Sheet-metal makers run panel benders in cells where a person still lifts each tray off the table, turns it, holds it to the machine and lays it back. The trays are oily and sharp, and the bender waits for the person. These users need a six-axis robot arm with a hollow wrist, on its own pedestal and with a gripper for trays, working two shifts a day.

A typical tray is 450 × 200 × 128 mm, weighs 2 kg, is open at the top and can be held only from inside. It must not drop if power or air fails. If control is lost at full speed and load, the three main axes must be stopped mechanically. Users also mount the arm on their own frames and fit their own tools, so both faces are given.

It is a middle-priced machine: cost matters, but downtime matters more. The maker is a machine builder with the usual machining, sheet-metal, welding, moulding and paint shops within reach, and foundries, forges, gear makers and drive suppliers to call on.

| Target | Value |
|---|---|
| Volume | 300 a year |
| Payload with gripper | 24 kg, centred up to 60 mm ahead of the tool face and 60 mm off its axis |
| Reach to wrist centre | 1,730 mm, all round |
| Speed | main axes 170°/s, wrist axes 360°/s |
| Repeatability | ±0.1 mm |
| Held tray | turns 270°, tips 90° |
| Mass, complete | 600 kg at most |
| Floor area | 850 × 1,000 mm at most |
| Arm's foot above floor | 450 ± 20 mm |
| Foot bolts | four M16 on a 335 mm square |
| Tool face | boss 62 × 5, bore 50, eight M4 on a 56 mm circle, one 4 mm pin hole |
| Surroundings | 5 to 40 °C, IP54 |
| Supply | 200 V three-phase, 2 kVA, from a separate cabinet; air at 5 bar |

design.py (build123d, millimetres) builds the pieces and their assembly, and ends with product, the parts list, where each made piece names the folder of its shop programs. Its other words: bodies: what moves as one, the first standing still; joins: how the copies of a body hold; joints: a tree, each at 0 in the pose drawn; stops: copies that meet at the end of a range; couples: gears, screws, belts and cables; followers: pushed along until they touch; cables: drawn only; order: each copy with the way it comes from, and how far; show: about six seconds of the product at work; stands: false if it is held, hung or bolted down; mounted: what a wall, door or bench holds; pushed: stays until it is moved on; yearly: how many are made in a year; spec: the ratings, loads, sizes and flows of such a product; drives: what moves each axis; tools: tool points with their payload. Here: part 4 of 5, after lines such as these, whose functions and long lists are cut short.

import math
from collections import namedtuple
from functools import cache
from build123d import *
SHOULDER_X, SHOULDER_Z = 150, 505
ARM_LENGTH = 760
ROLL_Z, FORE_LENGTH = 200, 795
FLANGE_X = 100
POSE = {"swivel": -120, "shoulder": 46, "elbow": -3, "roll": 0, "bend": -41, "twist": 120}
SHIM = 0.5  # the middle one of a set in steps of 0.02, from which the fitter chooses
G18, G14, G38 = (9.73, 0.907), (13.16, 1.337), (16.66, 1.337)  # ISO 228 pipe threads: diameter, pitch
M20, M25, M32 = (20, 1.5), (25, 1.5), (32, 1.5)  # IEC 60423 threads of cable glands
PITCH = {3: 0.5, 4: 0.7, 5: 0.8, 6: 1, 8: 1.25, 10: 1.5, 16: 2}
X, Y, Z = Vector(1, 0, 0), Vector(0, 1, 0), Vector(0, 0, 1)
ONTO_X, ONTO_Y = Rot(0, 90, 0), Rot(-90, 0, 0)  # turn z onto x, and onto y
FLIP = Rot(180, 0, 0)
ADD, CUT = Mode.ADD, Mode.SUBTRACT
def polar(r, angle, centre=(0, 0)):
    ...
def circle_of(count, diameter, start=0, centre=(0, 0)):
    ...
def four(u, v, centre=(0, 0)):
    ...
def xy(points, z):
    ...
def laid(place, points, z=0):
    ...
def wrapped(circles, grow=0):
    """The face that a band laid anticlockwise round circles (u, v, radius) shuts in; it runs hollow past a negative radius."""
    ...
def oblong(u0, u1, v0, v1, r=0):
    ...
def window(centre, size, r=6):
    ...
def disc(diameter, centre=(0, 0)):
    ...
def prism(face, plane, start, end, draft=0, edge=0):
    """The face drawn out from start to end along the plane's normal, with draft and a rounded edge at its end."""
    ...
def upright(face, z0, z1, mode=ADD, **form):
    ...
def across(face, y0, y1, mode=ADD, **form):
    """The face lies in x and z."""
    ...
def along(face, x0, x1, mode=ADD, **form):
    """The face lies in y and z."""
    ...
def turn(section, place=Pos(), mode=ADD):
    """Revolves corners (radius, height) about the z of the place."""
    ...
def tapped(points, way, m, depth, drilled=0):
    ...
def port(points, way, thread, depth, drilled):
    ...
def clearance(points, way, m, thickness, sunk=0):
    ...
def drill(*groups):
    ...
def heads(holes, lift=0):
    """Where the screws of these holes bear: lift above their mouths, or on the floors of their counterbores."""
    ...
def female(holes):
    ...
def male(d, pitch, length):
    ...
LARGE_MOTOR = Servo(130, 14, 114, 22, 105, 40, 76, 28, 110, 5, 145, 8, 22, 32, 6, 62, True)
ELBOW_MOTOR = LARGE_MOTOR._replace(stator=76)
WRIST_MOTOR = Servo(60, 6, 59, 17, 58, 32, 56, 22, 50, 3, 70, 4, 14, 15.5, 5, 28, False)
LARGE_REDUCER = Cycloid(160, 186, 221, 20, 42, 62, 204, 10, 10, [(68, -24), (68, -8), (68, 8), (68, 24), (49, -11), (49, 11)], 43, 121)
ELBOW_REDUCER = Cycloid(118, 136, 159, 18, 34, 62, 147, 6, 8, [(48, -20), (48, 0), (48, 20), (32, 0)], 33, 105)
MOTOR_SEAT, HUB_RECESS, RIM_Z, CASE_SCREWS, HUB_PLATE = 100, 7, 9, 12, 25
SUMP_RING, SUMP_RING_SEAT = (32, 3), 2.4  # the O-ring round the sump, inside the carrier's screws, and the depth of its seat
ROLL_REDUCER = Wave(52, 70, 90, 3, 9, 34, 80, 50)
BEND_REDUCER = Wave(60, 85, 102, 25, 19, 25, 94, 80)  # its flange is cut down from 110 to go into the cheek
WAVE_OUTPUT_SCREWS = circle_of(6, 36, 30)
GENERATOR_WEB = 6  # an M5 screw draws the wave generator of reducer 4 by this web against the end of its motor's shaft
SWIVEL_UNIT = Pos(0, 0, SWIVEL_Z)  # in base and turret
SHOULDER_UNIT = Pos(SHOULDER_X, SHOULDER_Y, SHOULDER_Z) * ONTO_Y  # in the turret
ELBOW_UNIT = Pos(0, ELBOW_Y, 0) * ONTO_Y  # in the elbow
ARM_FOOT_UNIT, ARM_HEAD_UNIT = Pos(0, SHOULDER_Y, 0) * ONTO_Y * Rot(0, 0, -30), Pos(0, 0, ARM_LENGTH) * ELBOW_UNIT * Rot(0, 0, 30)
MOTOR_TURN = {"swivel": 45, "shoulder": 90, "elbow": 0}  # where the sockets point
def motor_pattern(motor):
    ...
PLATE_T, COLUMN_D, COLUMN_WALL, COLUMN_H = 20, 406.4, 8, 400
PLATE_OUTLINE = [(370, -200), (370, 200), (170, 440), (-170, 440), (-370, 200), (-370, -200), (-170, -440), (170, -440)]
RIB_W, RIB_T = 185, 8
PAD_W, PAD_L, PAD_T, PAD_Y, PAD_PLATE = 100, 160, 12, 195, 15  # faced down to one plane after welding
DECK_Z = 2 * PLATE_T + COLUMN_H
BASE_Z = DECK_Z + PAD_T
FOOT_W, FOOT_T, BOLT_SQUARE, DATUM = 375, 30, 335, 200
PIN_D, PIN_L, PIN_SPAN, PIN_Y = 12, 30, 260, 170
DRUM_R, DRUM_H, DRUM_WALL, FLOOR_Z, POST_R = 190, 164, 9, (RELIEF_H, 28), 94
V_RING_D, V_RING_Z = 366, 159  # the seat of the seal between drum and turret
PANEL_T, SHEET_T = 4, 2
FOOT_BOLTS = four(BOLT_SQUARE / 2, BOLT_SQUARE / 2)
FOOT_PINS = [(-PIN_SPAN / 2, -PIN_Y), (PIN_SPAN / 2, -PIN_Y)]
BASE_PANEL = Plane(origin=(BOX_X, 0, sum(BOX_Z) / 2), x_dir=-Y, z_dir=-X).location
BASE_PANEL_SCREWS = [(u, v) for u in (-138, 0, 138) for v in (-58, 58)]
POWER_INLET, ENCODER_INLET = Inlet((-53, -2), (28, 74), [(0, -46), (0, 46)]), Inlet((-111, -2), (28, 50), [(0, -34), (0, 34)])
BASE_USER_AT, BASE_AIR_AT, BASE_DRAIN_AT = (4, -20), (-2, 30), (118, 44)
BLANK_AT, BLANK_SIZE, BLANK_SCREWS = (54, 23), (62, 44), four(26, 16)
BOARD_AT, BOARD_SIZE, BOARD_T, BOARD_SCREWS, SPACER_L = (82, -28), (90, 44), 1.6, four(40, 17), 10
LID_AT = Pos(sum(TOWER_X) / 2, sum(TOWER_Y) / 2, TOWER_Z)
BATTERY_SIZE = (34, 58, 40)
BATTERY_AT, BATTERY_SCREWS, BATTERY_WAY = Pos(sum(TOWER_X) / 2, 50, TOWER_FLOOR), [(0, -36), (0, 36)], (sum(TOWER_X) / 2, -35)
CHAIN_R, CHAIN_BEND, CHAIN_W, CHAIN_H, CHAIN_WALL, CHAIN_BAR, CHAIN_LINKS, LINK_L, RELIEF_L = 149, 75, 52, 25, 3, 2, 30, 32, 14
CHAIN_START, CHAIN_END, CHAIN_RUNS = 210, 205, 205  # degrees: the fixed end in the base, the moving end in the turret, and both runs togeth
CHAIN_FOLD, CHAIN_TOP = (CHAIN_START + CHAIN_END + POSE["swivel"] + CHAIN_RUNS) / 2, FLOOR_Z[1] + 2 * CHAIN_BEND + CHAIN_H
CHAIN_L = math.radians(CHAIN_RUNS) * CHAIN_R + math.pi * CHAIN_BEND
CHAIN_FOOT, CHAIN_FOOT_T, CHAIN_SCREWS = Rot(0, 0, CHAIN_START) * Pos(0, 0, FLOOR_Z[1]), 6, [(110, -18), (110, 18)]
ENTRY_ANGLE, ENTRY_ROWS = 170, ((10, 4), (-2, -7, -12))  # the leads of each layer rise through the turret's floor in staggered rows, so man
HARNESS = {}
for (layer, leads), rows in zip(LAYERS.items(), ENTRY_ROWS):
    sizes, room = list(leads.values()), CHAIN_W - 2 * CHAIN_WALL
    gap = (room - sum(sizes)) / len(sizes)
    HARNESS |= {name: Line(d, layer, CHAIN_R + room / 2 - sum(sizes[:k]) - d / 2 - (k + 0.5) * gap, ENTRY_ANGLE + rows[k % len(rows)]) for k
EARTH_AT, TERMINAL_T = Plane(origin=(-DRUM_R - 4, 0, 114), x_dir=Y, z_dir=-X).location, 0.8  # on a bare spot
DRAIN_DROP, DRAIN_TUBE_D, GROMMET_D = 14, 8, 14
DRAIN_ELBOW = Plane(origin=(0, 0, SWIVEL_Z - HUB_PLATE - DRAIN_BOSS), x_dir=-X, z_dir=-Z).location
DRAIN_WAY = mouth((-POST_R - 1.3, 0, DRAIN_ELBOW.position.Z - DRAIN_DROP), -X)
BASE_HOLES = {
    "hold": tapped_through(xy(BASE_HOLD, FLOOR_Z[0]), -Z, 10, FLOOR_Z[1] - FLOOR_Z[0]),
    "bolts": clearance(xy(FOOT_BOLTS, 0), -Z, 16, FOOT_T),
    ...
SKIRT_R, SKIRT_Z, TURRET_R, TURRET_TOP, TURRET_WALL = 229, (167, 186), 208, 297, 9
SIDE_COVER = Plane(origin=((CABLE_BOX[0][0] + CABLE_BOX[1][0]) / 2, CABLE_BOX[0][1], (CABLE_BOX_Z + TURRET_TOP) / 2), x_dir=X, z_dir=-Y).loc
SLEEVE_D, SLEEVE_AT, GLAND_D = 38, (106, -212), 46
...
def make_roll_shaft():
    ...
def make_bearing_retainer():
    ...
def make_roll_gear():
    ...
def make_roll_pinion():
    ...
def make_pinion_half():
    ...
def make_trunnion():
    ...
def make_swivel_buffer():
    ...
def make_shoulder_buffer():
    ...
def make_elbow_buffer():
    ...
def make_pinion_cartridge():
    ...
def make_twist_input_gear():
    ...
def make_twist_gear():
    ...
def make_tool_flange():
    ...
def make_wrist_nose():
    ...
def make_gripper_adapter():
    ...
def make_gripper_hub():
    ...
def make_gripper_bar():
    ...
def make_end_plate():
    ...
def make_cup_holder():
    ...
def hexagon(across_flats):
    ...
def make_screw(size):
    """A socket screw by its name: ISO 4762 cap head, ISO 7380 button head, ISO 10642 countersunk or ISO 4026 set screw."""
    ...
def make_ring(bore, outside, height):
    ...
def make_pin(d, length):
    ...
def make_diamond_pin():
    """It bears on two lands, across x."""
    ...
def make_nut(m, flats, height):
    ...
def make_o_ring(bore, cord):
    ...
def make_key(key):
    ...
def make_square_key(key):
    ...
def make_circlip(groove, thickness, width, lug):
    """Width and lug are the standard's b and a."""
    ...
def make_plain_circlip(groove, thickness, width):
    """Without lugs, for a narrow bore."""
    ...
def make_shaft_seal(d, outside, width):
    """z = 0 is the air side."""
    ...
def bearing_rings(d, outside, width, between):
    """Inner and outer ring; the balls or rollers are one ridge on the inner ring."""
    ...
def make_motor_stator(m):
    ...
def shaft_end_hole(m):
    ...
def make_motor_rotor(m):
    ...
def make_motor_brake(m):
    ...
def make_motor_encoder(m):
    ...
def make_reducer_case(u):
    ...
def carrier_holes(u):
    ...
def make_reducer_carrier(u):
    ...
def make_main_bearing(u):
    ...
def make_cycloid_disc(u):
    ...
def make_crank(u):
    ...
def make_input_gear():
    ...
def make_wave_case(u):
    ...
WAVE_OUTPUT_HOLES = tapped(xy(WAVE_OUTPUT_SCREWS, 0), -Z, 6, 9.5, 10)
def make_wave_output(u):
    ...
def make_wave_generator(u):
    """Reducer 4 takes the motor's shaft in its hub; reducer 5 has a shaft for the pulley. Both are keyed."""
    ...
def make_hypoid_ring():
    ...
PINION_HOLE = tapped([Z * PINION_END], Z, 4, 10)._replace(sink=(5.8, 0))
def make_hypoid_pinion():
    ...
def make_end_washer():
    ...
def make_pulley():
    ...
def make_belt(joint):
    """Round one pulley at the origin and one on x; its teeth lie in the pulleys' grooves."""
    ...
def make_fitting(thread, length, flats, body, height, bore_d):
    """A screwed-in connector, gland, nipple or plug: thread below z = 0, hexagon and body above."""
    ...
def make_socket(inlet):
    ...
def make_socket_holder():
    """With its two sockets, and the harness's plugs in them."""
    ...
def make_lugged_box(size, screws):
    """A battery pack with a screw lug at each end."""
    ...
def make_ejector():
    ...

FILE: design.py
def make_sleeve_cuff():
    bore_r, plug_r = SLEEVE_D / 2, GLAND_D / 2 + 0.75  # squeezed by a sixth in its hole
    return turned([(bore_r, -TURRET_WALL), (plug_r - 1.5, -TURRET_WALL), (plug_r, 2 - TURRET_WALL), (plug_r, 0), (GLAND_D / 2 + 4, 0), (GLAND_D / 2 + 4, 4), (bore_r + 3, 14), (bore_r, 14)])


def chain_place(s):
    """The chain's pitch line, s from its fixed end, in the base: x points away from axis 1, y along the chain, z into its bend."""
    lower = math.radians(CHAIN_FOLD - CHAIN_START) * CHAIN_R
    angle = min(max((s - lower) / CHAIN_BEND, 0), math.pi)
    ahead = min(s, lower) + CHAIN_BEND * math.sin(angle) - max(s - lower - math.pi * CHAIN_BEND, 0)
    return Rot(0, 0, CHAIN_START + math.degrees(ahead / CHAIN_R)) * Pos(CHAIN_R, 0, (FLOOR_Z[1] + CHAIN_TOP) / 2 - CHAIN_BEND * math.cos(angle)) * Rot(math.degrees(angle), 0, 0)


def chain_link(end):
    """Two side plates, and between them two bars and a shelf, or in an end link the strain relief insert."""
    inner = CHAIN_W / 2 - CHAIN_WALL
    with BuildPart() as link:
        for side in (1, -1):
            along(window((0, 0), (LINK_L, CHAIN_H), 8), side * inner, side * CHAIN_W / 2)
        if end:
            across(window((0, 0), (CHAIN_W, CHAIN_H), 0), -RELIEF_L / 2, RELIEF_L / 2)
            for line in HARNESS.values():
                across(disc(line.d - 0.5, (line.r - CHAIN_R, line.layer)), -RELIEF_L / 2, RELIEF_L / 2, CUT)
        else:
            for z0, z1 in ((-CHAIN_H / 2, CHAIN_BAR - CHAIN_H / 2), (0.5, 1.5), (CHAIN_H / 2 - CHAIN_BAR, CHAIN_H / 2)):
                across(oblong(-inner, inner, z0, z1), -4, 4)
    return link.part


def make_energy_chain():
    link, end = chain_link(False), chain_link(True)
    with BuildPart() as chain:
        add([chain_place(CHAIN_L * k / CHAIN_LINKS) * (link if 0 < k < CHAIN_LINKS else end) for k in range(CHAIN_LINKS + 1)])
        add(prism(wrapped([(*CHAIN_SCREWS[0], 7), (CHAIN_R - CHAIN_W / 2, 0, 2), (*CHAIN_SCREWS[1], 7)]) + oblong(CHAIN_SCREWS[0][0], CHAIN_R - CHAIN_W / 2 + 1, -8, 8), Plane(CHAIN_FOOT), 0, CHAIN_FOOT_T))  # foot of the fixed end
        upright(disc(2 * DRUM_R), FLOOR_Z[1], CHAIN_TOP, Mode.INTERSECT)
        drill(clearance(laid(CHAIN_FOOT, CHAIN_SCREWS, CHAIN_FOOT_T), Z, 5, CHAIN_FOOT_T))
    return chain.part


STUD_THREADS = [{"male": True, "d": 6, "pitch": PITCH[6], "from": [u, v, 0], "to": [u, v, STUD_L]} for u, v in CHAIN_STUDS]


def make_chain_end():
    """The plate on the chain's last link, with two studs."""
    with BuildPart() as plate:
        upright(oblong(-CHAIN_W / 2 + 1, CHAIN_W / 2 - 3, -24, 12, 3), 0, -CHAIN_HEAD_T)
        for centre in CHAIN_STUDS:
            upright(disc(6, centre), 0, STUD_L)
    return plate.part


def make_entry_frame():
    width, length, height = ENTRY_SIZE
    with BuildPart() as frame:
        upright(window((0, 0), (width, length), 8), 0, height, edge=1.5)
        upright(window((0, 0), ENTRY_SLOT, 10), 0, height - ENTRY_SEAL, CUT)
        for line in HARNESS.values():
            upright(disc(line.d, polar(line.r, line.angle - ENTRY_ANGLE, (-CHAIN_R, 0))), 0, height, CUT)
        drill(clearance(xy(ENTRY_SCREWS, height), Z, 5, height))
    return frame.part


def make_earth_terminal():
    with BuildPart() as terminal:
        upright(wrapped([(0, 0, 4.75), (8, 0, 2)]), 0, TERMINAL_T)
        along(disc(4.9, (0, 2.5)), 7.3, 17.8)
        upright(disc(5.3), 0, TERMINAL_T, CUT)
    return terminal.part


def make_sleeve_clamp():
    high = CLIP_FLOOR - SLEEVE_Y
    with BuildPart() as clamp:
        across(wrapped([(0, high, SLEEVE_D / 2 + 3), (-17, 5, 5), (17, 5, 5)]), -8, 8)
        upright(wrapped([(*p, 7) for p in CLIP_SCREWS]), 0, 4)
        across(disc(SLEEVE_D - 0.5, (0, high)), -9, 9, CUT)
        drill(clearance(xy(CLIP_SCREWS, 4), Z, 5, 4))
    return clamp.part


def make_v_ring():
    r, low, top = V_RING_D / 2, V_RING_Z, SKIRT_Z[0]
    return turned([(r, low), (r + 4, low), (r + 4, low + 3.5), (r + 1.8, low + 4), (r + 6.5, top - 0.7), (r + 6, top), (r + 0.5, low + 5), (r, low + 4)])


def make_drain_elbow():
    with BuildPart() as elbow:
        add(make_fitting(10, 8, 14, 13, DRAIN_DROP + 7, 0))
        along(disc(13, (0, DRAIN_DROP)), 0, 22)
        upright(disc(6), -8, DRAIN_DROP + 3, CUT)
        along(disc(6, (0, DRAIN_DROP)), 0, 22, CUT)
    return elbow.part


def make_tube_elbow():
    rise = TUBE_Z - HOLDER_Z[1]
    with BuildPart() as elbow:
        add(make_fitting(G18[0], 6, 13, 11, rise + 6, 0))
        along(disc(10, (0, rise)), 0, 16)
        upright(disc(4), -6, rise + 2, CUT)
        along(disc(4, (0, rise)), 0, 16, CUT)
    return elbow.part


def make_drain_grommet():
    r, plug_r = DRAIN_TUBE_D / 2, GROMMET_D / 2 + 0.4  # squeezed by an eighth in its hole
    return turned([(r, -10), (plug_r - 1, -10), (plug_r, -8), (plug_r, 0), (plug_r + 2, 0), (plug_r + 2, 2), (r, 2)])


def make_lead_grommet():
    with BuildPart() as grommet:
        upright(wire_slot(WIRE_SLOT_W + 1), HUB_START, HUB_START + 6)  # squeezed by a fifth beside each lead
        for centre in WIRE_WAYS:
            upright(disc(7, centre), HUB_START, HUB_START + 6, CUT)
    return grommet.part


STEM_L = BAR_Z - (TRAY_Z + TRAY_T + CUP_H)


def make_cup_stem():
    with BuildPart() as stem:
        turn([(3, -STEM_L + 10), (G14[0] / 2, -STEM_L + 10), (G14[0] / 2, -STEM_L), (8, -STEM_L), (8, -STEM_L + 16), (STEM_D / 2, -STEM_L + 16), (STEM_D / 2, -8), (G14[0] / 2, -8), (G14[0] / 2, 9), (3, 9)])
        upright(hexagon(19).cut(disc(6)).face(), -14, 0)
        upright(hexagon(19).cut(disc(15)).face(), -STEM_L, -STEM_L + 14)  # for the spanner
    return stem.part


def make_suction_cup():
    return turned([(3, -16), (CUP_D / 2 - 6, -CUP_H + 3), (CUP_D / 2 - 3, -CUP_H), (CUP_D / 2, -CUP_H), (CUP_D / 2 - 4, -CUP_H + 7), (14, -9), (10, -8), (10, 0), (G14[0] / 2, 0), (G14[0] / 2, 9), (3, 9)])


SPACER_THREADS = male(3, PITCH[3], 4) + female(tapped([Z * SPACER_L], Z, 3, 6))


def make_spacer():
    with BuildPart() as spacer:
        upright(hexagon(5.5), 0, SPACER_L)
        upright(disc(3), 0, -4)
        drill(tapped([Z * SPACER_L], Z, 3, 6, 7))
    return spacer.part


STEM_THREADS = [{"male": True, "d": G14[0], "pitch": G14[1], "from": [0, 0, 0], "to": [0, 0, 9]}] + female(port([Z * -STEM_L], -Z, G14, 10, 10))
CUP_THREADS = STEM_THREADS[:1]


# ================================================================ where everything stands
BASE = Pos(0, 0, BASE_Z) * Rot(0, 0, -90)
TURRET = BASE * Rot(0, 0, POSE["swivel"])
ARM = TURRET * Pos(SHOULDER_X, 0, SHOULDER_Z) * Rot(0, POSE["shoulder"], 0)
ELBOW = ARM * Pos(0, 0, ARM_LENGTH) * Rot(0, -POSE["elbow"], 0)
FORE = ELBOW * Pos(FORE_LENGTH, 0, ROLL_Z) * Rot(POSE["roll"], 0, 0)
WRIST = FORE * Rot(0, -POSE["bend"], 0)
FLANGE = WRIST * Rot(POSE["twist"], 0, 0) * Plane(origin=(0, 0, 0), x_dir=Z, z_dir=X).location
TOOL = FLANGE * Pos(0, 0, FLANGE_X) * FLIP

FORWARD, RIGHT = Plane.YZ.location, Plane.XZ.location  # z along a link, and z to its right
PANEL, DOME, USER = BASE * BASE_PANEL, ELBOW * DOME_AT, ELBOW * USER_PANEL
BOARD = PANEL * Pos(*BOARD_AT, -SPACER_L) * FLIP
BRACKET = TURRET * Pos(BRACKET_X, BRACKET_Y, TURRET_TOP + SHEET_T)
CLAMPS = [ARM * Pos(x, CLIP_FLOOR, z) * RIGHT for x, z in CLIP_AT]
CASES = {"swivel": TURRET * SWIVEL_UNIT, "shoulder": TURRET * SHOULDER_UNIT, "elbow": ELBOW * ELBOW_UNIT}
CARRIERS = {"swivel": BASE * SWIVEL_UNIT, "shoulder": ARM * ARM_FOOT_UNIT, "elbow": ARM * ARM_HEAD_UNIT}
UNITS = {"swivel": LARGE_REDUCER, "shoulder": LARGE_REDUCER, "elbow": ELBOW_REDUCER}
MAIN = ("swivel", "shoulder")
CASING = ELBOW * Pos(0, 0, ROLL_Z) * FORWARD
SHAFT = FORE * Pos(-FORE_LENGTH, 0, 0) * FORWARD
PINION = ELBOW * Pos(ROLL_GEAR_X[0], PINION_Y, ROLL_Z) * FORWARD
GEAR_COVER = ELBOW * Plane(origin=(GEAR_CASE_X[0], 0, ROLL_Z), x_dir=Y, z_dir=-X).location
BELTS = {"bend": FORE * ONTO_Y * Rot(0, 0, -BELT_ANGLE["bend"]), "twist": FORE * RIGHT * Rot(0, 0, BELT_ANGLE["twist"])}
PLATES = {joint: FORE * Plane(origin=(x, SIDE[joint] * POCKET_Y, z), x_dir=-X * SIDE[joint], z_dir=Y * SIDE[joint]).location for joint, (x, z) in MOTOR_AT.items()}
COVERS = {joint: FORE * Plane(origin=(0, side * FORE_FACE, 0), x_dir=X, z_dir=Y * side).location for joint, side in SIDE.items()}
MOTORS = {**{joint: place * Rot(0, 0, MOTOR_TURN[joint]) * Pos(0, 0, MOTOR_SEAT) for joint, place in CASES.items()},
          "roll": ELBOW * ROLL_MOTOR, **{joint: place * Rot(0, 180, 0) for joint, place in PLATES.items()}}
ROTORS = {**MOTORS, **{joint: place * Pos(BELT_SPAN[joint], 0, POCKET_Y) * FLIP for joint, place in BELTS.items()}}
PULLEYS = [place * Pos(x, 0, PULLEY_Y) for joint, place in BELTS.items() for x in (0, BELT_SPAN[joint])]
TRUNNION = WRIST * RIGHT
CARTRIDGE = TRUNNION * Pos(*HYPOID_AT)
HYPOID = CARTRIDGE * Rot(0, 0, 2 * HYPOID_ANGLE + POSE["bend"] - BELT_ANGLE["twist"])  # its gear in mesh
SIDE_LID, NOSE, BACK_LID = TRUNNION * Pos(0, 0, -RIGHT_LUG), WRIST * FORWARD, WRIST * BACK_FACE
PADS = [Pos(x, y, DECK_Z) * Rot(0, 0, 180 * (y < 0)) for x, y in four(PIN_Y, PAD_Y)]


def at(frame, places):
    return [frame * place for place in places]


def on(frame, points, z=0):
    return [frame * Pos(u, v, z) for u, v in points]


def stacked(frames, heights):
    return [frame * Pos(0, 0, z) for frame in frames for z in heights]


# The places of the pieces that come in several copies.
PLACES = {
    "Pedestal rib": [Rot(0, 0, math.degrees(math.atan2(y, x))) * Pos(COLUMN_D / 2, RIB_T / 2, PLATE_T) * Rot(90, 0, 0) for x, y in PLATE_OUTLINE],
    "Foot pad": PADS,
    "Foot washer": on(BASE, FOOT_BOLTS, FOOT_T),
    "Board spacer": at(PANEL, heads(BASE_PANEL_HOLES["board"])),
    "User socket": [PANEL * Pos(*BASE_USER_AT, PANEL_T), USER * Pos(*USER_AT, PANEL_T)],
    "Air bulkhead": [PANEL * Pos(*BASE_AIR_AT, PANEL_T), USER * Pos(*AIR_AT, PANEL_T)],
    "Chain washer": on(TURRET * CHAIN_HEAD, CHAIN_STUDS, TURRET_WALL),
    "Chain nut": on(TURRET * CHAIN_HEAD, CHAIN_STUDS, TURRET_WALL + 1.6),
    "Sleeve cuff": [TURRET * Pos(*SLEEVE_AT, TURRET_TOP), DOME * Rot(0, 0, SPOUT_ANGLE) * Pos(SPOUT_L, 0, SPOUT_Z) * ONTO_X],
    "Sleeve clamp": CLAMPS,
    "Swivel buffer": at(BASE, SWIVEL_BUFFERS),
    "Shoulder buffer": at(TURRET, SHOULDER_BUFFERS),
    "Elbow buffer": at(ARM, ELBOW_BUFFERS),
    "Forearm washer": on(SHAFT, ROOT_SCREWS, SHAFT_END + ROOT_PLATE),
    "Ring gear shim": stacked([FLANGE], (RING_SEAT_X[1], RING_SEAT_X[0] - SHIM)),
    "Drain plug": at(ARM, heads(ARM_HOLES["shoulder drain"]) + heads(ARM_HOLES["elbow drain"])),
    "Grease nipple": [frame * heads(holes)[0] for frame, table in ((TURRET, TURRET_HOLES), (ELBOW, ELBOW_HOLES), (WRIST, WRIST_HOLES)) for name, holes in table.items() if "grease" in name],
    **{f"Main motor {part}": [MOTORS[joint] for joint in MAIN] for part in ("stator", "rotor", "brake", "encoder")},
    **{f"Wrist motor {part}": [(ROTORS if part == "rotor" else MOTORS)[joint] for joint in ("roll", "bend", "twist")] for part in ("stator", "rotor", "brake", "encoder")},
    "Motor O-ring": stacked([MOTORS[joint] for joint in CASES], [0.8]),
    "Carrier O-ring": stacked(CARRIERS.values(), [-SUMP_RING_SEAT / 2]),
    "Motor plate": list(PLATES.values()),
    "Pulley": PULLEYS,
    "Dowel pin": at(WRIST, heads(WRIST_HOLES["side dowels"], -DOWEL_L / 2) + heads(WRIST_HOLES["back dowels"], -DOWEL_L / 2)),
    "Cup stem": on(TOOL, [(x, 0) for x in STEM_X], BAR_Z),
    "Suction cup": on(TOOL, [(x, 0) for x in STEM_X], BAR_Z - STEM_L),
    "Gallery plug": at(TOOL, heads(HUB_HOLES["near gallery"]) + heads(HUB_HOLES["far gallery"]) + heads(HUB_HOLES["riser"])),
}
for size, joints in (("Main", MAIN), ("Elbow", ("elbow",))):
    cases, carriers = [CASES[joint] for joint in joints], [CARRIERS[joint] for joint in joints]
    PLACES |= {
        f"{size} reducer case": cases,
        f"{size} reducer carrier": carriers,
        f"{size} reducer bearing": stacked(cases, (12, 42)),
        f"{size} reducer disc": stacked(carriers, (22.3, 32.2)),
        f"{size} reducer crank": [place for frame in carriers for place in on(frame, circle_of(3, 2 * UNITS[joints[0]].crank_r, 60))],
        f"{size} reducer input gear": stacked([MOTORS[joint] for joint in joints], [-MOTOR_SEAT]),
        f"{size} case O-ring": stacked(cases, [52]),
    }

# Screws: the size, the body that carries them, their places.
Screws = namedtuple("Screws", "size body places")
SCREWS = {
    "Foot bolt": Screws("ISO4762 M16x65", "base", on(BASE, FOOT_BOLTS, FOOT_T + 3)),
    "Connector plate screw": Screws("ISO4762 M5x12", "base", on(PANEL, BASE_PANEL_SCREWS, PANEL_T)),
    "Socket screw": Screws("ISO4762 M4x8", "base", at(PANEL, heads(BASE_PANEL_HOLES["plugs"], 4))),
    "Blanking plate screw": Screws("ISO7380 M4x6", "base", at(PANEL, heads(BASE_PANEL_HOLES["blank"], SHEET_T))),
    "Option cover screw": Screws("ISO7380 M4x6", "base", at(PANEL, heads(BASE_PANEL_HOLES["option"], SHEET_T))),
    "Floor plug": Screws("ISO4026 M10x10", "base", at(BASE, heads(BASE_HOLES["hold"], -0.5))),
    "Dog screw": Screws("ISO4762 M16x20", "turret", at(TURRET, heads(TURRET_HOLES["dog"])[:1])),
    "Board screw": Screws("ISO4762 M3x6", "base", on(BOARD, BOARD_SCREWS, BOARD_T)),
    "Battery screw": Screws("ISO4762 M4x10", "base", at(BASE, heads(BASE_HOLES["battery"], 3))),
    "Battery lid screw": Screws("ISO7380 M4x8", "base", at(BASE, heads(BASE_HOLES["lid"], SHEET_T))),
    "Chain screw": Screws("ISO4762 M5x16", "base", at(BASE, heads(BASE_HOLES["chain"], CHAIN_FOOT_T))),
    "Keeper screw": Screws("ISO7380 M4x10", "base", at(BASE, heads(BASE_HOLES["keeper"], SHEET_T))),
    **{f"{joint} buffer screw": Screws(f"ISO7380 M{BUFFER_SCREW}x12", body, stacked(PLACES[f"{joint} buffer"], [BUFFER_FLOOR])) for joint, body in (("Swivel", "stop slide"), ("Shoulder", "turret"), ("Elbow", "lower arm"))},
    "Earth screw": Screws("ISO4762 M5x8", "base", at(BASE, heads(BASE_HOLES["earth"], TERMINAL_T))),
    "Swivel hub screw": Screws("ISO4762 M10x40", "base", at(BASE, heads(BASE_HOLES["carrier"]))),
    "Swivel case screw": Screws("ISO4762 M10x40", "turret", at(TURRET, heads(TURRET_HOLES["swivel case"], 22))),
    "Swivel motor screw": Screws("ISO4762 M8x25", "turret", at(TURRET, heads(TURRET_HOLES["swivel motor"], LARGE_MOTOR.plate))),
    "Shoulder case screw": Screws("ISO4762 M10x40", "turret", at(TURRET, heads(TURRET_HOLES["shoulder case"], 22))),
    "Shoulder motor screw": Screws("ISO4762 M8x25", "turret", at(TURRET, heads(TURRET_HOLES["shoulder motor"], LARGE_MOTOR.plate))),
    **{f"{joint.title()} gear screw": Screws("ISO4762 M6x25", f"{joint} rotor", [MOTORS[joint] * Pos(0, 0, -LARGE_MOTOR.shaft_l - 10) * FLIP]) for joint in CASES},
    "Entry frame screw": Screws("ISO4762 M5x30", "turret", at(TURRET, heads(TURRET_HOLES["entry"], ENTRY_SIZE[2]))),
    "Top cover screw": Screws("ISO7380 M5x10", "turret", at(TURRET, heads(TURRET_HOLES["top cover"], SHEET_T))),
    "Side cover screw": Screws("ISO7380 M5x10", "turret", at(TURRET, heads(TURRET_HOLES["side cover"], SHEET_T))),
    "Bracket bolt": Screws("ISO4762 M10x25", "turret", at(BRACKET, heads(BRACKET_HOLES))),
    "Shoulder hub screw": Screws("ISO4762 M10x40", "lower arm", at(ARM, heads(ARM_HOLES["shoulder"]))),
    "Elbow hub screw": Screws("ISO4762 M8x40", "lower arm", at(ARM, heads(ARM_HOLES["elbow"]))),
    "Clamp screw": Screws("ISO4762 M5x12", "lower arm", at(ARM, heads(ARM_HOLES["clips"], 4))),
    "Arm cover screw": Screws("ISO7380 M5x10", "lower arm", at(ARM, heads(ARM_HOLES["cover"], SHEET_T))),
    "Elbow case screw": Screws("ISO4762 M6x30", "elbow", at(ELBOW, heads(ELBOW_HOLES["case"], 16))),
    "Elbow motor screw": Screws("ISO4762 M8x25", "elbow", at(ELBOW, heads(ELBOW_HOLES["motor"], LARGE_MOTOR.plate))),
    "Retainer screw": Screws("ISO4762 M5x16", "elbow", at(CASING * Pos(0, 0, CASING_X), heads(RETAINER_HOLES))),
    "Roll reducer screw": Screws("ISO4762 M4x14", "elbow", at(ELBOW, heads(ELBOW_HOLES["roll reducer"], 6))),
    "Roll motor screw": Screws("ISO4762 M4x12", "elbow", at(ELBOW, heads(ELBOW_HOLES["roll motor"], WRIST_MOTOR.plate))),
    "Generator screw": Screws("ISO4762 M5x16", "roll rotor", [MOTORS["roll"] * Pos(0, 0, -WRIST_MOTOR.shaft_l - GENERATOR_WEB) * FLIP]),
    "Gear cover screw": Screws("ISO4762 M4x16", "elbow", at(ELBOW, heads(ELBOW_HOLES["gear cover"], GEAR_COVER_T))),
    "Socket holder screw": Screws("ISO4762 M4x25", "elbow", at(ELBOW, heads(ELBOW_HOLES["holder"], SOCKET_HOLDER_T))),
    "Dome screw": Screws("ISO4762 M5x14", "elbow", at(ELBOW, heads(ELBOW_HOLES["dome"], DOME_FLANGE - DOME_SPOT_FACE))),
    "User panel screw": Screws("ISO7380 M4x10", "elbow", at(ELBOW, heads(ELBOW_HOLES["panel"], PANEL_T))),
    "Roll pinion screw": Screws("ISO4762 M6x20", "roll pinion", at(PINION, heads(PINION_HALF_HOLES))),
    "Forearm screw": Screws("ISO4762 M8x30", "forearm", stacked(PLACES["Forearm washer"], [ROOT_WASHER[2]])),
    "Bend reducer screw": Screws("ISO4762 M4x14", "forearm", at(FORE, heads(FORE_HOLES["bend reducer"], 6))),
    "Trunnion screw": Screws("ISO4762 M4x12", "wrist", at(TRUNNION, heads(TRUNNION_HOLES))),
    "Cartridge screw": Screws("ISO10642 M3x10", "wrist", at(CARTRIDGE, heads(CARTRIDGE_HOLES, -0.04))),
    "Pinion end screw": Screws("ISO10642 M4x10", "hypoid pinion", [HYPOID * Pos(0, 0, TWIST_HUB_Y[1] + END_WASHER[1] - 0.02)]),
    **{f"{joint.title()} motor screw": Screws("ISO4762 M4x10", "forearm", on(MOTORS[joint], motor_pattern(WRIST_MOTOR), WRIST_MOTOR.plate)) for joint in SIDE},
    **{f"{joint.title()} plate screw": Screws("ISO7380 M4x10", "forearm", at(FORE, heads(FORE_HOLES[f"{joint} plate"], MOTOR_PLATE_T))) for joint in SIDE},
    **{f"{joint.title()} cover screw": Screws("ISO4762 M4x12", "forearm", at(COVERS[joint], heads(cover_holes(-side)))) for joint, side in SIDE.items()},
    **{f"{body.capitalize()} set screw": Screws("ISO4026 M4x6", body, [place * Pos(PULLEY_KEY.floor + PULLEY_KEY.width + 6, 0, PULLEY_W / 2) * ONTO_X])
       for body, place in zip(("bend input", "bend rotor", "twist input", "twist rotor"), PULLEYS)},
    "Roll outlet plug": Screws("ISO4026 M6x6", "elbow", at(ELBOW, heads(ELBOW_HOLES["outlet"], -0.5))),
    "Wrist outlet plug": Screws("ISO4026 M6x6", "wrist", at(WRIST, heads(WRIST_HOLES["outlet"], -0.5))),
    "Ejector screw": Screws("ISO4762 M4x25", "elbow", at(ELBOW, heads(ELBOW_HOLES["ejector"], EJECTOR_SIZE[2]))),

    "Bend output screw": Screws("ISO4762 M6x20", "wrist", at(WRIST * BEND_OUTPUT, [Pos(u, v, OUTPUT_SEAT - BEND_FACE) * FLIP for u, v in WAVE_OUTPUT_SCREWS])),
    "Wrist side screw": Screws("ISO10642 M3x14", "wrist", on(SIDE_LID, SIDE_COVER_PATTERN, SIDE_COVER_T - 0.04)),
    "Nose screw": Screws("ISO4762 M5x16", "wrist", at(NOSE, heads(NOSE_HOLES))),
    "Back cover screw": Screws("ISO4762 M4x12", "wrist", at(BACK_LID, heads(BACK_COVER_HOLES))),
    "Adapter screw": Screws("ISO4762 M4x12", "flange", at(TOOL, heads(ADAPTER_HOLES["flange"]))),
    "Gripper hub screw": Screws("ISO4762 M5x40", "flange", at(TOOL, heads(HUB_HOLES["adapter"]))),
    "Gripper bar screw": Screws("ISO4762 M6x30", "flange", at(TOOL, heads(BAR_HOLES["hub"]))),
    "Cup holder screw": Screws("ISO4762 M5x50", "flange", at(TOOL, heads(HOLDER_HOLES["bar"]))),
}
PLACES |= {name: row.places for name, row in SCREWS.items()}

# Fittings: thread, its length, across flats, body, height, bore.
FITTINGS = {
    "User socket": (M25, 8, 27, 25, 22, 0), "Air bulkhead": (G38, 8, 20, 16, 20, 6), "Cable gland": (M32, 8, 36, 34, 20, 22),
    "Drain plug": ((10, 1), 8, 14, 0, 5, 0), "Grease nipple": ((6, 1), 5, 7, 6, 12, 0),
    "Tube fitting": (G18, 6, 13, 11, 18, 4), "Gallery plug": (G18, 6, 13, 0, 4, 0), "Vacuum inlet": (G18, 6, 14, 14, 22, 5),
    "Large gland": (M32, 8, 36, 34, 26, 10), "Small gland": (M20, 7, 24, 24, 22, 5), "Grease outlet": (G14, 8, 17, 14, 16, 0),
}

# Shim rings: bore, outside, thickness.
SHIMS = {
    "Roll inner shim": (90, 100, SHIM), "Roll outer shim": (119, 129, SHIM), "Twist inner shim": (60, 66, SHIM), "Twist outer shim": (70, 75, SHIM),
    "Ring gear shim": (58, 64, SHIM), "Twist gear shim": (10, 16, SHIM), "Pinion shim": (10, 16, CARTRIDGE_RIB[1] - CARTRIDGE_RIB[0]),
}


def each(name, piece):
    return [place * piece for place in PLACES[name]]


def screws(name):
    return each(name, make_screw(SCREWS[name].size))


def fitting(name):
    thread, *sizes = FITTINGS[name]
    return make_fitting(thread[0], *sizes)


def shim(name):
    bore_d, *sizes = SHIMS[name]
    return make_ring(bore_d + 0.1, *sizes)


def inner_ring(size):
    return bearing_rings(*size)[0]


def outer_ring(size):
    return bearing_rings(*size)[1]


if __name__ == "__main__":
    assembly = Compound(children=[
        Pos(0, 0, 0) * make_pedestal_foot(),  # Pedestal foot-1
        Pos(0, 0, PLATE_T) * make_pedestal_column(),  # Pedestal column-1
        *each("Pedestal rib", make_pedestal_rib()),  # Pedestal rib
        Pos(0, 0, DECK_Z - PLATE_T) * make_pedestal_top(),  # Pedestal top-1
        *each("Foot pad", make_foot_pad()),  # Foot pad
        BASE * Pos(*FOOT_PINS[0], -PAD_T) * make_pin(PIN_D, PIN_L),  # Foot pin-1
        BASE * Pos(*FOOT_PINS[1], -PAD_T) * make_diamond_pin(),  # Diamond pin-1
        *each("Foot washer", make_ring(17, 30, 3)),  # Foot washer
        *screws("Foot bolt"),  # Foot bolt

        BASE * make_base(),  # Base-1
        PANEL * make_connector_plate(),  # Connector plate-1
        *screws("Connector plate screw"),  # Connector plate screw
        PANEL * Pos(*POWER_INLET.at, PANEL_T) * make_socket(POWER_INLET),  # Controller socket-1
        PANEL * Pos(*ENCODER_INLET.at, PANEL_T) * make_socket(ENCODER_INLET),  # Encoder socket-1
        *screws("Socket screw"),  # Socket screw
        *each("User socket", fitting("User socket")),  # User socket
        *each("Air bulkhead", fitting("Air bulkhead")),  # Air bulkhead
        PANEL * Pos(*BLANK_AT, PANEL_T) * make_blanking_plate(),  # Blanking plate-1
        *screws("Blanking plate screw"),  # Blanking plate screw
        PANEL * Pos(0, 0, PANEL_T) * make_option_cover(),  # Option cover-1
        *screws("Option cover screw"),  # Option cover screw
        PANEL * Pos(*BASE_DRAIN_AT, PANEL_T) * fitting("Grease outlet"),  # Grease outlet-1
        *each("Board spacer", make_spacer()),  # Board spacer
        BOARD * make_backup_board(),  # Backup board-1
        *screws("Board screw"),  # Board screw
        BASE * BATTERY_AT * make_lugged_box(BATTERY_SIZE, BATTERY_SCREWS),  # Battery pack-1
        *screws("Battery screw"),  # Battery screw
        BASE * LID_AT * make_battery_lid(),  # Battery lid-1
        *screws("Battery lid screw"),  # Battery lid screw
        BASE * make_energy_chain(),  # Energy chain-1
        *screws("Chain screw"),  # Chain screw
        BASE * EARTH_AT * make_earth_terminal(),  # Earth terminal-1
        *screws("Earth screw"),  # Earth screw
        *screws("Floor plug"),  # Floor plug
        BASE * make_v_ring(),  # V-ring-1
        BASE * DRAIN_ELBOW * make_drain_elbow(),  # Drain elbow-1
        BASE * DRAIN_WAY * make_drain_grommet(),  # Drain grommet-1
        BASE * make_stop_slide(),  # Stop slide-1
        *each("Swivel buffer", make_swivel_buffer()),  # Swivel buffer
        *screws("Swivel buffer screw"),  # Swivel buffer screw
        BASE * KEEPER_AT * make_slide_keeper(),  # Slide keeper-1
        *screws("Keeper screw"),  # Keeper screw

        *each("Main reducer case", make_reducer_case(LARGE_REDUCER)),  # Main reducer case
        *each("Main reducer carrier", make_reducer_carrier(LARGE_REDUCER)),  # Main reducer carrier
        *each("Main reducer bearing", make_main_bearing(LARGE_REDUCER)),  # Main reducer bearing
        *each("Main reducer disc", make_cycloid_disc(LARGE_REDUCER)),  # Main reducer disc
        *each("Main reducer crank", make_crank(LARGE_REDUCER)),  # Main reducer crank
        *each("Main reducer input gear", make_input_gear()),  # Main reducer input gear
        *each("Main case O-ring", make_o_ring(LARGE_REDUCER.pilot - 5, 3)),  # Main case O-ring
        *each("Carrier O-ring", make_o_ring(*SUMP_RING)),  # Carrier O-ring
        *each("Main motor stator", make_motor_stator(LARGE_MOTOR)),  # Main motor stator
        *each("Main motor rotor", make_motor_rotor(LARGE_MOTOR)),  # Main motor rotor
        *each("Main motor brake", make_motor_brake(LARGE_MOTOR)),  # Main motor brake
        *each("Main motor encoder", make_motor_encoder(LARGE_MOTOR)),  # Main motor encoder
        *each("Motor O-ring", make_o_ring(LARGE_MOTOR.pilot + 4, 2)),  # Motor O-ring
        *screws("Swivel hub screw"),  # Swivel hub screw
        *screws("Swivel case screw"),  # Swivel case screw
        *screws("Swivel motor screw"),  # Swivel motor screw
        *screws("Swivel gear screw"),  # Swivel gear screw
        *screws("Shoulder hub screw"),  # Shoulder hub screw
        *screws("Shoulder case screw"),  # Shoulder case screw
        *screws("Shoulder motor screw"),  # Shoulder motor screw
        *screws("Shoulder gear screw"),  # Shoulder gear screw
        *each("Drain plug", fitting("Drain plug")),  # Drain plug
        *each("Grease nipple", fitting("Grease nipple")),  # Grease nipple

        TURRET * make_turret(),  # Turret-1
        TURRET * Pos(0, 0, TURRET_TOP) * make_turret_top_cover(),  # Turret top cover-1
        *screws("Top cover screw"),  # Top cover screw
        TURRET * SIDE_COVER * make_turret_side_cover(),  # Turret side cover-1
        *screws("Side cover screw"),  # Side cover screw
        BRACKET * make_lifting_bracket(),  # Lifting bracket-1
        *screws("Bracket bolt"),  # Bracket bolt
        *screws("Dog screw"),  # Dog screw
        *each("Shoulder buffer", make_shoulder_buffer()),  # Shoulder buffer
        *screws("Shoulder buffer screw"),  # Shoulder buffer screw
        TURRET * CHAIN_HEAD * make_chain_end(),  # Energy chain end-1
        *each("Chain washer", make_ring(6.4, 12, 1.6)),  # Chain washer
        *each("Chain nut", make_nut(6, 10, 5.2)),  # Chain nut
        TURRET * ENTRY * make_entry_frame(),  # Entry frame-1
        *screws("Entry frame screw"),  # Entry frame screw
        TURRET * heads(TURRET_HOLES["power gland"])[0] * fitting("Large gland"),  # Large gland-1
        TURRET * heads(TURRET_HOLES["encoder gland"])[0] * fitting("Small gland"),  # Small gland-1
        *each("Sleeve cuff", make_sleeve_cuff()),  # Sleeve cuff

        ARM * make_lower_arm(),  # Lower arm-1
        *each("Elbow buffer", make_elbow_buffer()),  # Elbow buffer
        *screws("Elbow buffer screw"),  # Elbow buffer screw
        *each("Sleeve clamp", make_sleeve_clamp()),  # Sleeve clamp
        *screws("Clamp screw"),  # Clamp screw
        ARM * Pos(0, ARM_COVER_Y, 0) * RIGHT * make_arm_cover(),  # Arm cover-1
        *screws("Arm cover screw"),  # Arm cover screw

        ELBOW * make_elbow_housing(),  # Elbow housing-1
        *each("Elbow reducer case", make_reducer_case(ELBOW_REDUCER)),  # Elbow reducer case
        *each("Elbow reducer carrier", make_reducer_carrier(ELBOW_REDUCER)),  # Elbow reducer carrier
        *each("Elbow reducer bearing", make_main_bearing(ELBOW_REDUCER)),  # Elbow reducer bearing
        *each("Elbow reducer disc", make_cycloid_disc(ELBOW_REDUCER)),  # Elbow reducer disc
        *each("Elbow reducer crank", make_crank(ELBOW_REDUCER)),  # Elbow reducer crank
        *each("Elbow reducer input gear", make_input_gear()),  # Elbow reducer input gear
        *each("Elbow case O-ring", make_o_ring(ELBOW_REDUCER.pilot - 5, 3)),  # Elbow case O-ring
        MOTORS["elbow"] * make_motor_stator(ELBOW_MOTOR),  # Elbow motor stator-1
        MOTORS["elbow"] * make_motor_rotor(ELBOW_MOTOR),  # Elbow motor rotor-1
        MOTORS["elbow"] * make_motor_brake(ELBOW_MOTOR),  # Elbow motor brake-1
        MOTORS["elbow"] * make_motor_encoder(ELBOW_MOTOR),  # Elbow motor encoder-1
        *screws("Elbow hub screw"),  # Elbow hub screw
        *screws("Elbow case screw"),  # Elbow case screw
        *screws("Elbow motor screw"),  # Elbow motor screw
        *screws("Elbow gear screw"),  # Elbow gear screw
        ELBOW * SOCKET_HOLDER * make_socket_holder(),  # Socket holder-1
        *screws("Socket holder screw"),  # Socket holder screw
        DOME * make_cable_dome(),  # Cable dome-1
        *screws("Dome screw"),  # Dome screw
        USER * make_user_panel(),  # User panel-1
        USER * Pos(*GLAND_AT, PANEL_T) * fitting("Cable gland"),  # Cable gland-1
        *screws("User panel screw"),  # User panel screw
        ELBOW * EJECTOR_AT * make_ejector(),  # Ejector-1
        *screws("Ejector screw"),  # Ejector screw
        *screws("Roll outlet plug"),  # Roll outlet plug

        *each("Wrist motor stator", make_motor_stator(WRIST_MOTOR)),  # Wrist motor stator
        *each("Wrist motor rotor", make_motor_rotor(WRIST_MOTOR)),  # Wrist motor rotor
        *each("Wrist motor brake", make_motor_brake(WRIST_MOTOR)),  # Wrist motor brake
        *each("Wrist motor encoder", make_motor_encoder(WRIST_MOTOR)),  # Wrist motor encoder
        *screws("Roll motor screw"),  # Roll motor screw
        ELBOW * ROLL_UNIT * make_wave_case(ROLL_REDUCER),  # Roll reducer case-1
        ELBOW * ROLL_UNIT * Rot(0, 0, 90) * make_wave_output(ROLL_REDUCER),  # Roll reducer flexspline-1
        ELBOW * ROLL_UNIT * make_wave_generator(ROLL_REDUCER),  # Roll reducer wave generator-1
        *screws("Generator screw"),  # Generator screw
        *screws("Roll reducer screw"),  # Roll reducer screw
        PINION * Rot(0, 0, PINION_TWIST) * make_roll_pinion(),  # Roll pinion-1
        PINION * Rot(0, 0, -PINION_TWIST) * make_pinion_half(),  # Pinion half-1
        *screws("Roll pinion screw"),  # Roll pinion screw
        SHAFT * make_roll_shaft(),  # Roll shaft-1
        SHAFT * Pos(0, 0, ROLL_GEAR_X[0]) * make_roll_gear(),  # Roll gear-1
        SHAFT * make_key(ROLL_KEY),  # Roll key-1
        SHAFT * Pos(0, 0, ROLL_SHAFT_GROOVES[0][1]) * make_circlip(ROLL_SHAFT_GROOVES[0][0], 2, 5.8, 7.4),  # Shaft circlip-1
        SHAFT * Pos(0, 0, ROLL_SHAFT_GROOVES[1][1]) * make_circlip(ROLL_SHAFT_GROOVES[1][0], 3, 8.2, 8.8),  # Roll bearing circlip-1
        SHAFT * Pos(0, 0, ROLL_BEARING_X - SHIM) * shim("Roll inner shim"),  # Roll inner shim-1
        CASING * Pos(0, 0, ROLL_BEARING_X - SHIM) * shim("Roll outer shim"),  # Roll outer shim-1
        SHAFT * Pos(*ROOT_PIN, SHAFT_END - ROOT_DOWEL[1] / 2) * make_pin(*ROOT_DOWEL),  # Forearm pin-1
        SHAFT * make_lead_grommet(),  # Lead grommet-1
        CASING * Pos(0, 0, CHAMBER_X[0]) * FLIP * make_shaft_seal(*CHAMBER_SEAL),  # Chamber seal-1
        CASING * Pos(0, 0, CHAMBER_X[0]) * make_plain_circlip(CHAMBER_CLIP[0] - 2 * CHAMBER_CLIP_W, 2.5, CHAMBER_CLIP_W),  # Chamber circlip-1
        SHAFT * Pos(0, 0, ROLL_BEARING_X) * inner_ring(ROLL_BEARING),  # Roll bearing inner ring-1
        CASING * Pos(0, 0, ROLL_BEARING_X) * outer_ring(ROLL_BEARING),  # Roll bearing outer ring-1
        SHAFT * Pos(0, 0, TAIL_BEARING_X) * inner_ring(TAIL_BEARING),  # Tail bearing inner ring-1
        CASING * Pos(0, 0, TAIL_BEARING_X) * outer_ring(TAIL_BEARING),  # Tail bearing outer ring-1
        CASING * Pos(0, 0, CASING_X) * make_bearing_retainer(),  # Bearing retainer-1
        CASING * Pos(0, 0, CASING_X + RETAINER_T) * FLIP * make_shaft_seal(*ROLL_SEAL),  # Roll seal-1
        *screws("Retainer screw"),  # Retainer screw
        GEAR_COVER * make_gear_cover(),  # Gear cover-1
        GEAR_COVER * Pos(0, 0, TAIL_SEAL[2]) * FLIP * make_shaft_seal(*TAIL_SEAL),  # Tail seal-1
        *screws("Gear cover screw"),  # Gear cover screw

        FORE * make_forearm(),  # Forearm-1
        *each("Forearm washer", make_ring(*ROOT_WASHER)),  # Forearm washer
        *screws("Forearm screw"),  # Forearm screw
        *each("Motor plate", make_motor_plate()),  # Motor plate
        *screws("Bend motor screw"),  # Bend motor screw
        *screws("Twist motor screw"),  # Twist motor screw
        *screws("Bend plate screw"),  # Bend plate screw
        *screws("Twist plate screw"),  # Twist plate screw
        *each("Pulley", make_pulley()),  # Pulley
        *screws("Bend input set screw"),  # Bend input set screw
        *screws("Bend rotor set screw"),  # Bend rotor set screw
        *screws("Twist input set screw"),  # Twist input set screw
        *screws("Twist rotor set screw"),  # Twist rotor set screw
        BELTS["bend"] * Pos(0, 0, PULLEY_Y + PULLEY_W / 2) * make_belt("bend"),  # Bend belt-1
        BELTS["twist"] * Pos(0, 0, PULLEY_Y + PULLEY_W / 2) * make_belt("twist"),  # Twist belt-1
        COVERS["bend"] * make_left_belt_cover(),  # Left belt cover-1
        COVERS["twist"] * make_right_belt_cover(),  # Right belt cover-1
        *screws("Bend cover screw"),  # Bend cover screw
        *screws("Twist cover screw"),  # Twist cover screw
        FORE * BEND_UNIT * make_wave_case(BEND_REDUCER),  # Bend reducer case-1
        WRIST * BEND_OUTPUT * make_wave_output(BEND_REDUCER),  # Bend reducer flexspline-1
        FORE * BEND_UNIT * make_wave_generator(BEND_REDUCER),  # Bend reducer wave generator-1
        *screws("Bend reducer screw"),  # Bend reducer screw
        TRUNNION * make_trunnion(),  # Trunnion-1
        *screws("Trunnion screw"),  # Trunnion screw
        BELTS["twist"] * make_twist_input_gear(),  # Twist input gear-1
        BELTS["twist"] * Pos(0, 0, INPUT_BEARING_Y) * inner_ring(INPUT_BEARING),  # Input bearing inner ring-1
        TRUNNION * Pos(0, 0, INPUT_BEARING_Y) * outer_ring(INPUT_BEARING),  # Input bearing outer ring-1
        TRUNNION * Pos(0, 0, INPUT_SEAL_END) * FLIP * make_shaft_seal(*INPUT_SEAL),  # Input seal-1
        BELTS["twist"] * make_key(PULLEY_KEY),  # Pulley key-1

        WRIST * make_wrist_housing(),  # Wrist housing-1
        *screws("Bend output screw"),  # Bend output screw
        SIDE_LID * make_wrist_side_cover(),  # Wrist side cover-1
        *screws("Wrist side screw"),  # Wrist side screw
        TRUNNION * Pos(0, 0, CHEEK_BEARING_Y) * inner_ring(CHEEK_BEARING),  # Cheek bearing inner ring-1
        FORE * RIGHT * Pos(0, 0, CHEEK_BEARING_Y) * outer_ring(CHEEK_BEARING),  # Cheek bearing outer ring-1
        CARTRIDGE * make_pinion_cartridge(),  # Pinion cartridge-1
        CARTRIDGE * Pos(0, 0, -GEAR_POCKET_Y) * make_cartridge_shim(),  # Cartridge shim-1
        *screws("Cartridge screw"),  # Cartridge screw
        HYPOID * make_hypoid_pinion(),  # Hypoid pinion-1
        HYPOID * Pos(0, 0, PINION_BEARING_Y[0]) * inner_ring(PINION_BEARING),  # Head bearing inner ring-1
        HYPOID * Pos(0, 0, PINION_BEARING_Y[0]) * outer_ring(PINION_BEARING),  # Head bearing outer ring-1
        HYPOID * Pos(0, 0, CARTRIDGE_RIB[0]) * shim("Pinion shim"),  # Pinion shim-1
        HYPOID * Pos(0, 0, PINION_BEARING_Y[1]) * inner_ring(PINION_BEARING),  # End bearing inner ring-1
        HYPOID * Pos(0, 0, PINION_BEARING_Y[1]) * outer_ring(PINION_BEARING),  # End bearing outer ring-1
        HYPOID * Pos(0, 0, CARTRIDGE_Y[1]) * shim("Twist gear shim"),  # Twist gear shim-1
        HYPOID * make_twist_gear(),  # Twist gear-1
        HYPOID * make_square_key(TWIST_KEY),  # Twist key-1
        HYPOID * Pos(0, 0, TWIST_HUB_Y[1]) * make_end_washer(),  # End washer-1
        *screws("Pinion end screw"),  # Pinion end screw
        *each("Dowel pin", make_pin(DOWEL_D, DOWEL_L)),  # Dowel pin
        *screws("Wrist outlet plug"),  # Wrist outlet plug
        NOSE * make_wrist_nose(),  # Wrist nose-1
        NOSE * Pos(0, 0, SEAL_X + FLANGE_SEAL[2]) * FLIP * make_shaft_seal(*FLANGE_SEAL),  # Flange seal-1
        *screws("Nose screw"),  # Nose screw
        FLANGE * make_tool_flange(),  # Tool flange-1
        FLANGE * Pos(0, 0, TWIST_BEARING_X) * inner_ring(TWIST_BEARING),  # Twist bearing inner ring-1
        NOSE * Pos(0, 0, TWIST_BEARING_X) * outer_ring(TWIST_BEARING),  # Twist bearing outer ring-1
        FLANGE * Pos(0, 0, SPIGOT_END) * shim("Twist inner shim"),  # Twist inner shim-1
        NOSE * Pos(0, 0, SPIGOT_END) * shim("Twist outer shim"),  # Twist outer shim-1
        FLANGE * Pos(0, 0, FLANGE_GROOVES[1][1]) * make_plain_circlip(FLANGE_GROOVES[1][0], 2, 5),  # Flange circlip-1
        FLANGE * make_hypoid_ring(),  # Hypoid ring gear-1
        FLANGE * make_key(RING_KEY),  # Ring gear key-1
        *each("Ring gear shim", shim("Ring gear shim")),  # Ring gear shim
        FLANGE * Pos(0, 0, FLANGE_GROOVES[0][1]) * make_circlip(FLANGE_GROOVES[0][0], 2, 5.6, 7.3),  # Ring gear circlip-1
        BACK_LID * make_wrist_back_cover(),  # Wrist back cover-1
        BACK_LID * Pos(0, 0, BACK_SEAL_DEPTH) * FLIP * make_shaft_seal(*BACK_SEAL),  # Back seal-1
        BACK_LID * inner_ring(BACK_BEARING),  # Back bearing inner ring-1
        BACK_LID * outer_ring(BACK_BEARING),  # Back bearing outer ring-1
        *screws("Back cover screw"),  # Back cover screw

        FLANGE * Pos(*TOOL_PIN, FLANGE_X - 5) * make_pin(4, 10),  # Tool pin-1
        TOOL * make_gripper_adapter(),  # Gripper adapter-1
        *screws("Adapter screw"),  # Adapter screw
        TOOL * make_gripper_hub(),  # Gripper hub-1
        TOOL * Pos(*HUB_PIN, ADAPTER_Z[0] - HUB_DOWEL[1] / 2) * make_pin(*HUB_DOWEL),  # Hub pin-1
        *screws("Gripper hub screw"),  # Gripper hub screw
        TOOL * make_gripper_bar(),  # Gripper bar-1
        *screws("Gripper bar screw"),  # Gripper bar screw
        TOOL * make_end_plate(),  # End plate-1
        TOOL * make_cup_holder(),  # Cup holder-1
        *screws("Cup holder screw"),  # Cup holder screw
        *each("Cup stem", make_cup_stem()),  # Cup stem
        *each("Suction cup", make_suction_cup()),  # Suction cup
        TOOL * heads(HUB_HOLES["tube"])[0] * fitting("Tube fitting"),  # Tube fitting-1
        TOOL * Pos(STEM_X[0], 0, HOLDER_Z[1]) * make_tube_elbow(),  # Tube elbow-1
        *each("Gallery plug", fitting("Gallery plug")),  # Gallery plug
        TOOL * heads(HUB_HOLES["inlet"])[0] * fitting("Vacuum inlet"),  # Vacuum inlet-1
        TOOL * Pos(STEM_X[1], 0, HUB_Z + HUB_RING_SEAT / 2) * make_o_ring(*HUB_RING),  # Hub O-ring-1
        TOOL * Pos(sum(STEM_X) / 2, 0, TRAY_Z) * make_tray(),  # Tray-1
    ])


# ================================================================ the product
BLUE, BLACK, DARK_GREY = "#3560f0 paint", "black paint", "#33363b paint"
STEEL, SHEET, ALLOY, ALUMINIUM, CAST_ALUMINIUM = "mild steel S235", "steel DC01", "alloy steel 42CrMo4", "aluminium 6061-T6", "aluminium A356"


def made(material, finish, *names, **more):
    return {name: {"folder": name.lower().replace(" ", "_"), "material": material, "finish": finish, **more} for name in names}


def bought(title, material, finish, grams, **more):
    return {"bought": title, "material": material, "finish": finish, "grams": grams, **more}


def unit(name, title, finish, parts, threads={}):
    """The parts of one bought unit, with their grams."""
    return {f"{name} {part}": bought(title, ALLOY, finish, grams, **({"threads": threads[part]} if part in threads else {})) for part, grams in parts.items()}


def motor(name, title, sizes, grams):
    threads = {"rotor": female(shaft_end_hole(sizes))}
    pieces = unit(name, f"AC servo motor {title}, 200 V, with shaft seal, 24 V spring brake and multi-turn encoder", BLACK, dict(zip(MOTOR_PARTS, grams)), threads)
    pieces[f"{name} rotor"]["finish"] = "steel"
    return pieces


def bearing(name, title, inner, outer):
    return unit(name, title, "steel", {"inner ring": inner, "outer ring": outer})


def rubber(title, grams, **more):
    return bought(title, "rubber NBR", "black rubber", grams, **more)


def seal(size, grams):
    return rubber("rotary shaft seal {} x {} x {}, type A, nbr".format(*size), grams)


def screwed_in(name, title, material, finish, grams):
    thread, length = FITTINGS[name][:2]
    return {name: bought(title, material, finish, grams, threads=male(*thread, length))}


def copies(*names):
    """Each name with a number stands for that copy, and without one for all copies."""
    return [copy for name in names for copy in ([name] if name[-1].isdigit() else [f"{name}-{k + 1}" for k in range(len(PLACES.get(name, [0])))])]


MOTOR_PARTS = ("stator", "rotor", "brake", "encoder")
MOTOR_OF = {"swivel": ("Main", 1), "shoulder": ("Main", 2), "elbow": ("Elbow", 1), "roll": ("Wrist", 1), "bend": ("Wrist", 2), "twist": ("Wrist", 3)}


def motor_parts(joint, parts=MOTOR_PARTS):
    size, k = MOTOR_OF[joint]
    return [f"{size} motor {part}-{k}" for part in parts]


def reducer_parts(joint, **counts):
    size, k = MOTOR_OF[joint]
    return [f"{size} reducer {part.replace('_', ' ')}-{(k - 1) * n + i + 1}" for part, n in counts.items() for i in range(n)]


def case_side(joint):
    size, k = MOTOR_OF[joint]
    return reducer_parts(joint, case=1, bearing=2) + motor_parts(joint, ("stator", "brake", "encoder")) + [f"{size} case O-ring-{k}", f"Motor O-ring-{list(CASES).index(joint) + 1}"]


def carrier_side(joint):
    return reducer_parts(joint, carrier=1, disc=2, crank=3) + [f"Carrier O-ring-{list(CASES).index(joint) + 1}"]


PIECES = {
    **made(STEEL, DARK_GREY, "Pedestal foot", "Pedestal column", "Pedestal rib", "Pedestal top"),
    **made(STEEL, "steel", "Foot pad"),
    **made("cast iron", BLUE, "Base"),
    **made("ductile iron", BLUE, "Turret", "Lower arm"),
    **made(CAST_ALUMINIUM, BLUE, "Elbow housing", "Cable dome", "Forearm", "Wrist housing"),
    **made(STEEL, BLUE, "Connector plate", "User panel"),
    **made(SHEET, BLUE, "Blanking plate", "Option cover", "Battery lid", "Turret side cover", "Arm cover"),
    **made(SHEET, DARK_GREY, "Turret top cover"),

    **made(STEEL, DARK_GREY, "Lifting bracket"),
    **made(STEEL, "zinc steel", "Motor plate"),
    **made("FR4", "green plastic", "Backup board"),
    **made(ALUMINIUM, BLUE, "Gear cover", "Bearing retainer", "Left belt cover", "Right belt cover", "Wrist side cover", "Wrist back cover", "Wrist nose"),
    **made(ALLOY, "steel", "Roll shaft", "Trunnion", "Pinion cartridge"),
    **made(SHEET, "steel", "Cartridge shim"),
    **made(ALLOY, "blackened steel", "Tool flange", "Stop slide"),
    **made(STEEL, "blackened steel", "Swivel buffer", "Shoulder buffer", "Elbow buffer"),
    **made(SHEET, "zinc steel", "Slide keeper"),
    **made(ALLOY, "steel", "Roll gear", "Roll pinion", "Pinion half", "Twist input gear", "Twist gear"),
    **made(ALUMINIUM, "aluminium", "Gripper hub", "Gripper bar", "End plate"),
    **made(ALUMINIUM, BLACK, "Gripper adapter", "Cup holder"),
    "Tray": bought("bent steel tray 450 x 200 x 128, the workpiece", "stainless steel 304", "stainless steel", 2000, prop=True),
    **motor("Main motor", "2.5 kW, 12 N m, 30 N m peak, 4000 rpm at most, 130 flange", LARGE_MOTOR, (6800, 2200, 1700, 300)),
    **motor("Elbow motor", "1.5 kW, 6.4 N m, 19 N m peak, 4000 rpm at most, 130 flange", ELBOW_MOTOR, (4900, 1500, 1700, 300)),
    **motor("Wrist motor", "400 W, 1.27 N m, 3.8 N m peak, 6000 rpm at most, 60 flange, short keyed shaft with a tapped end", WRIST_MOTOR, (850, 300, 450, 100)),
    **unit("Main reducer", "cycloidal reducer 221 x 62, 121 to 1, 1225 N m", "steel", {"case": 4200, "carrier": 5000, "bearing": 400, "disc": 1300, "crank": 225, "input gear": 165}, {"carrier": female(carrier_holes(LARGE_REDUCER))}),
    **unit("Elbow reducer", "cycloidal reducer 159 x 62, 105 to 1, 510 N m", "steel", {"case": 1650, "carrier": 2400, "bearing": 280, "disc": 660, "crank": 135, "input gear": 165}, {"carrier": female(carrier_holes(ELBOW_REDUCER))}),
    **unit("Roll reducer", "strain wave reducer, high-torque unit 20 with crossed roller bearing, 50 to 1, 33 N m, 73 N m peak", "steel", {"case": 500, "flexspline": 220, "wave generator": 180}, {"flexspline": female(WAVE_OUTPUT_HOLES)}),
    **unit("Bend reducer", "strain wave reducer, sealed flat unit 25 with crossed roller bearing, 80 to 1, 60 N m mean, 96 N m peak", "steel", {"case": 600, "flexspline": 280, "wave generator": 190}, {"flexspline": female(WAVE_OUTPUT_HOLES)}),
    **unit("Hypoid", f"hypoid reducer gear set, ring {RING_GEAR_D}, 50 to 1, 35 N m", "steel", {"ring gear": 240, "pinion": 25}, {"pinion": female(PINION_HOLE)}),
    **bearing("Roll bearing", "sealed crossed roller bearing 90 x 130 x 16, split outer ring, 40.3 kN", 330, 420),
    **bearing("Twist bearing", "slim crossed roller bearing 60 x 76 x 8, 5.7 kN", 50, 45),
    **bearing("Tail bearing", "sealed ball bearing 61812-2RS C3, 60 x 78 x 10", 45, 60),
    **bearing("Cheek bearing", "sealed thin ball bearing 6714-2RS C3, 70 x 85 x 7", 32, 42),
    **bearing("Back bearing", "thin ball bearing 6714 C3, 70 x 85 x 7", 32, 42),
    **bearing("Head bearing", "angular contact ball bearing 7200 B, 10 x 30 x 9, 40 degrees, 7 kN, 3.35 kN static", 14, 16),
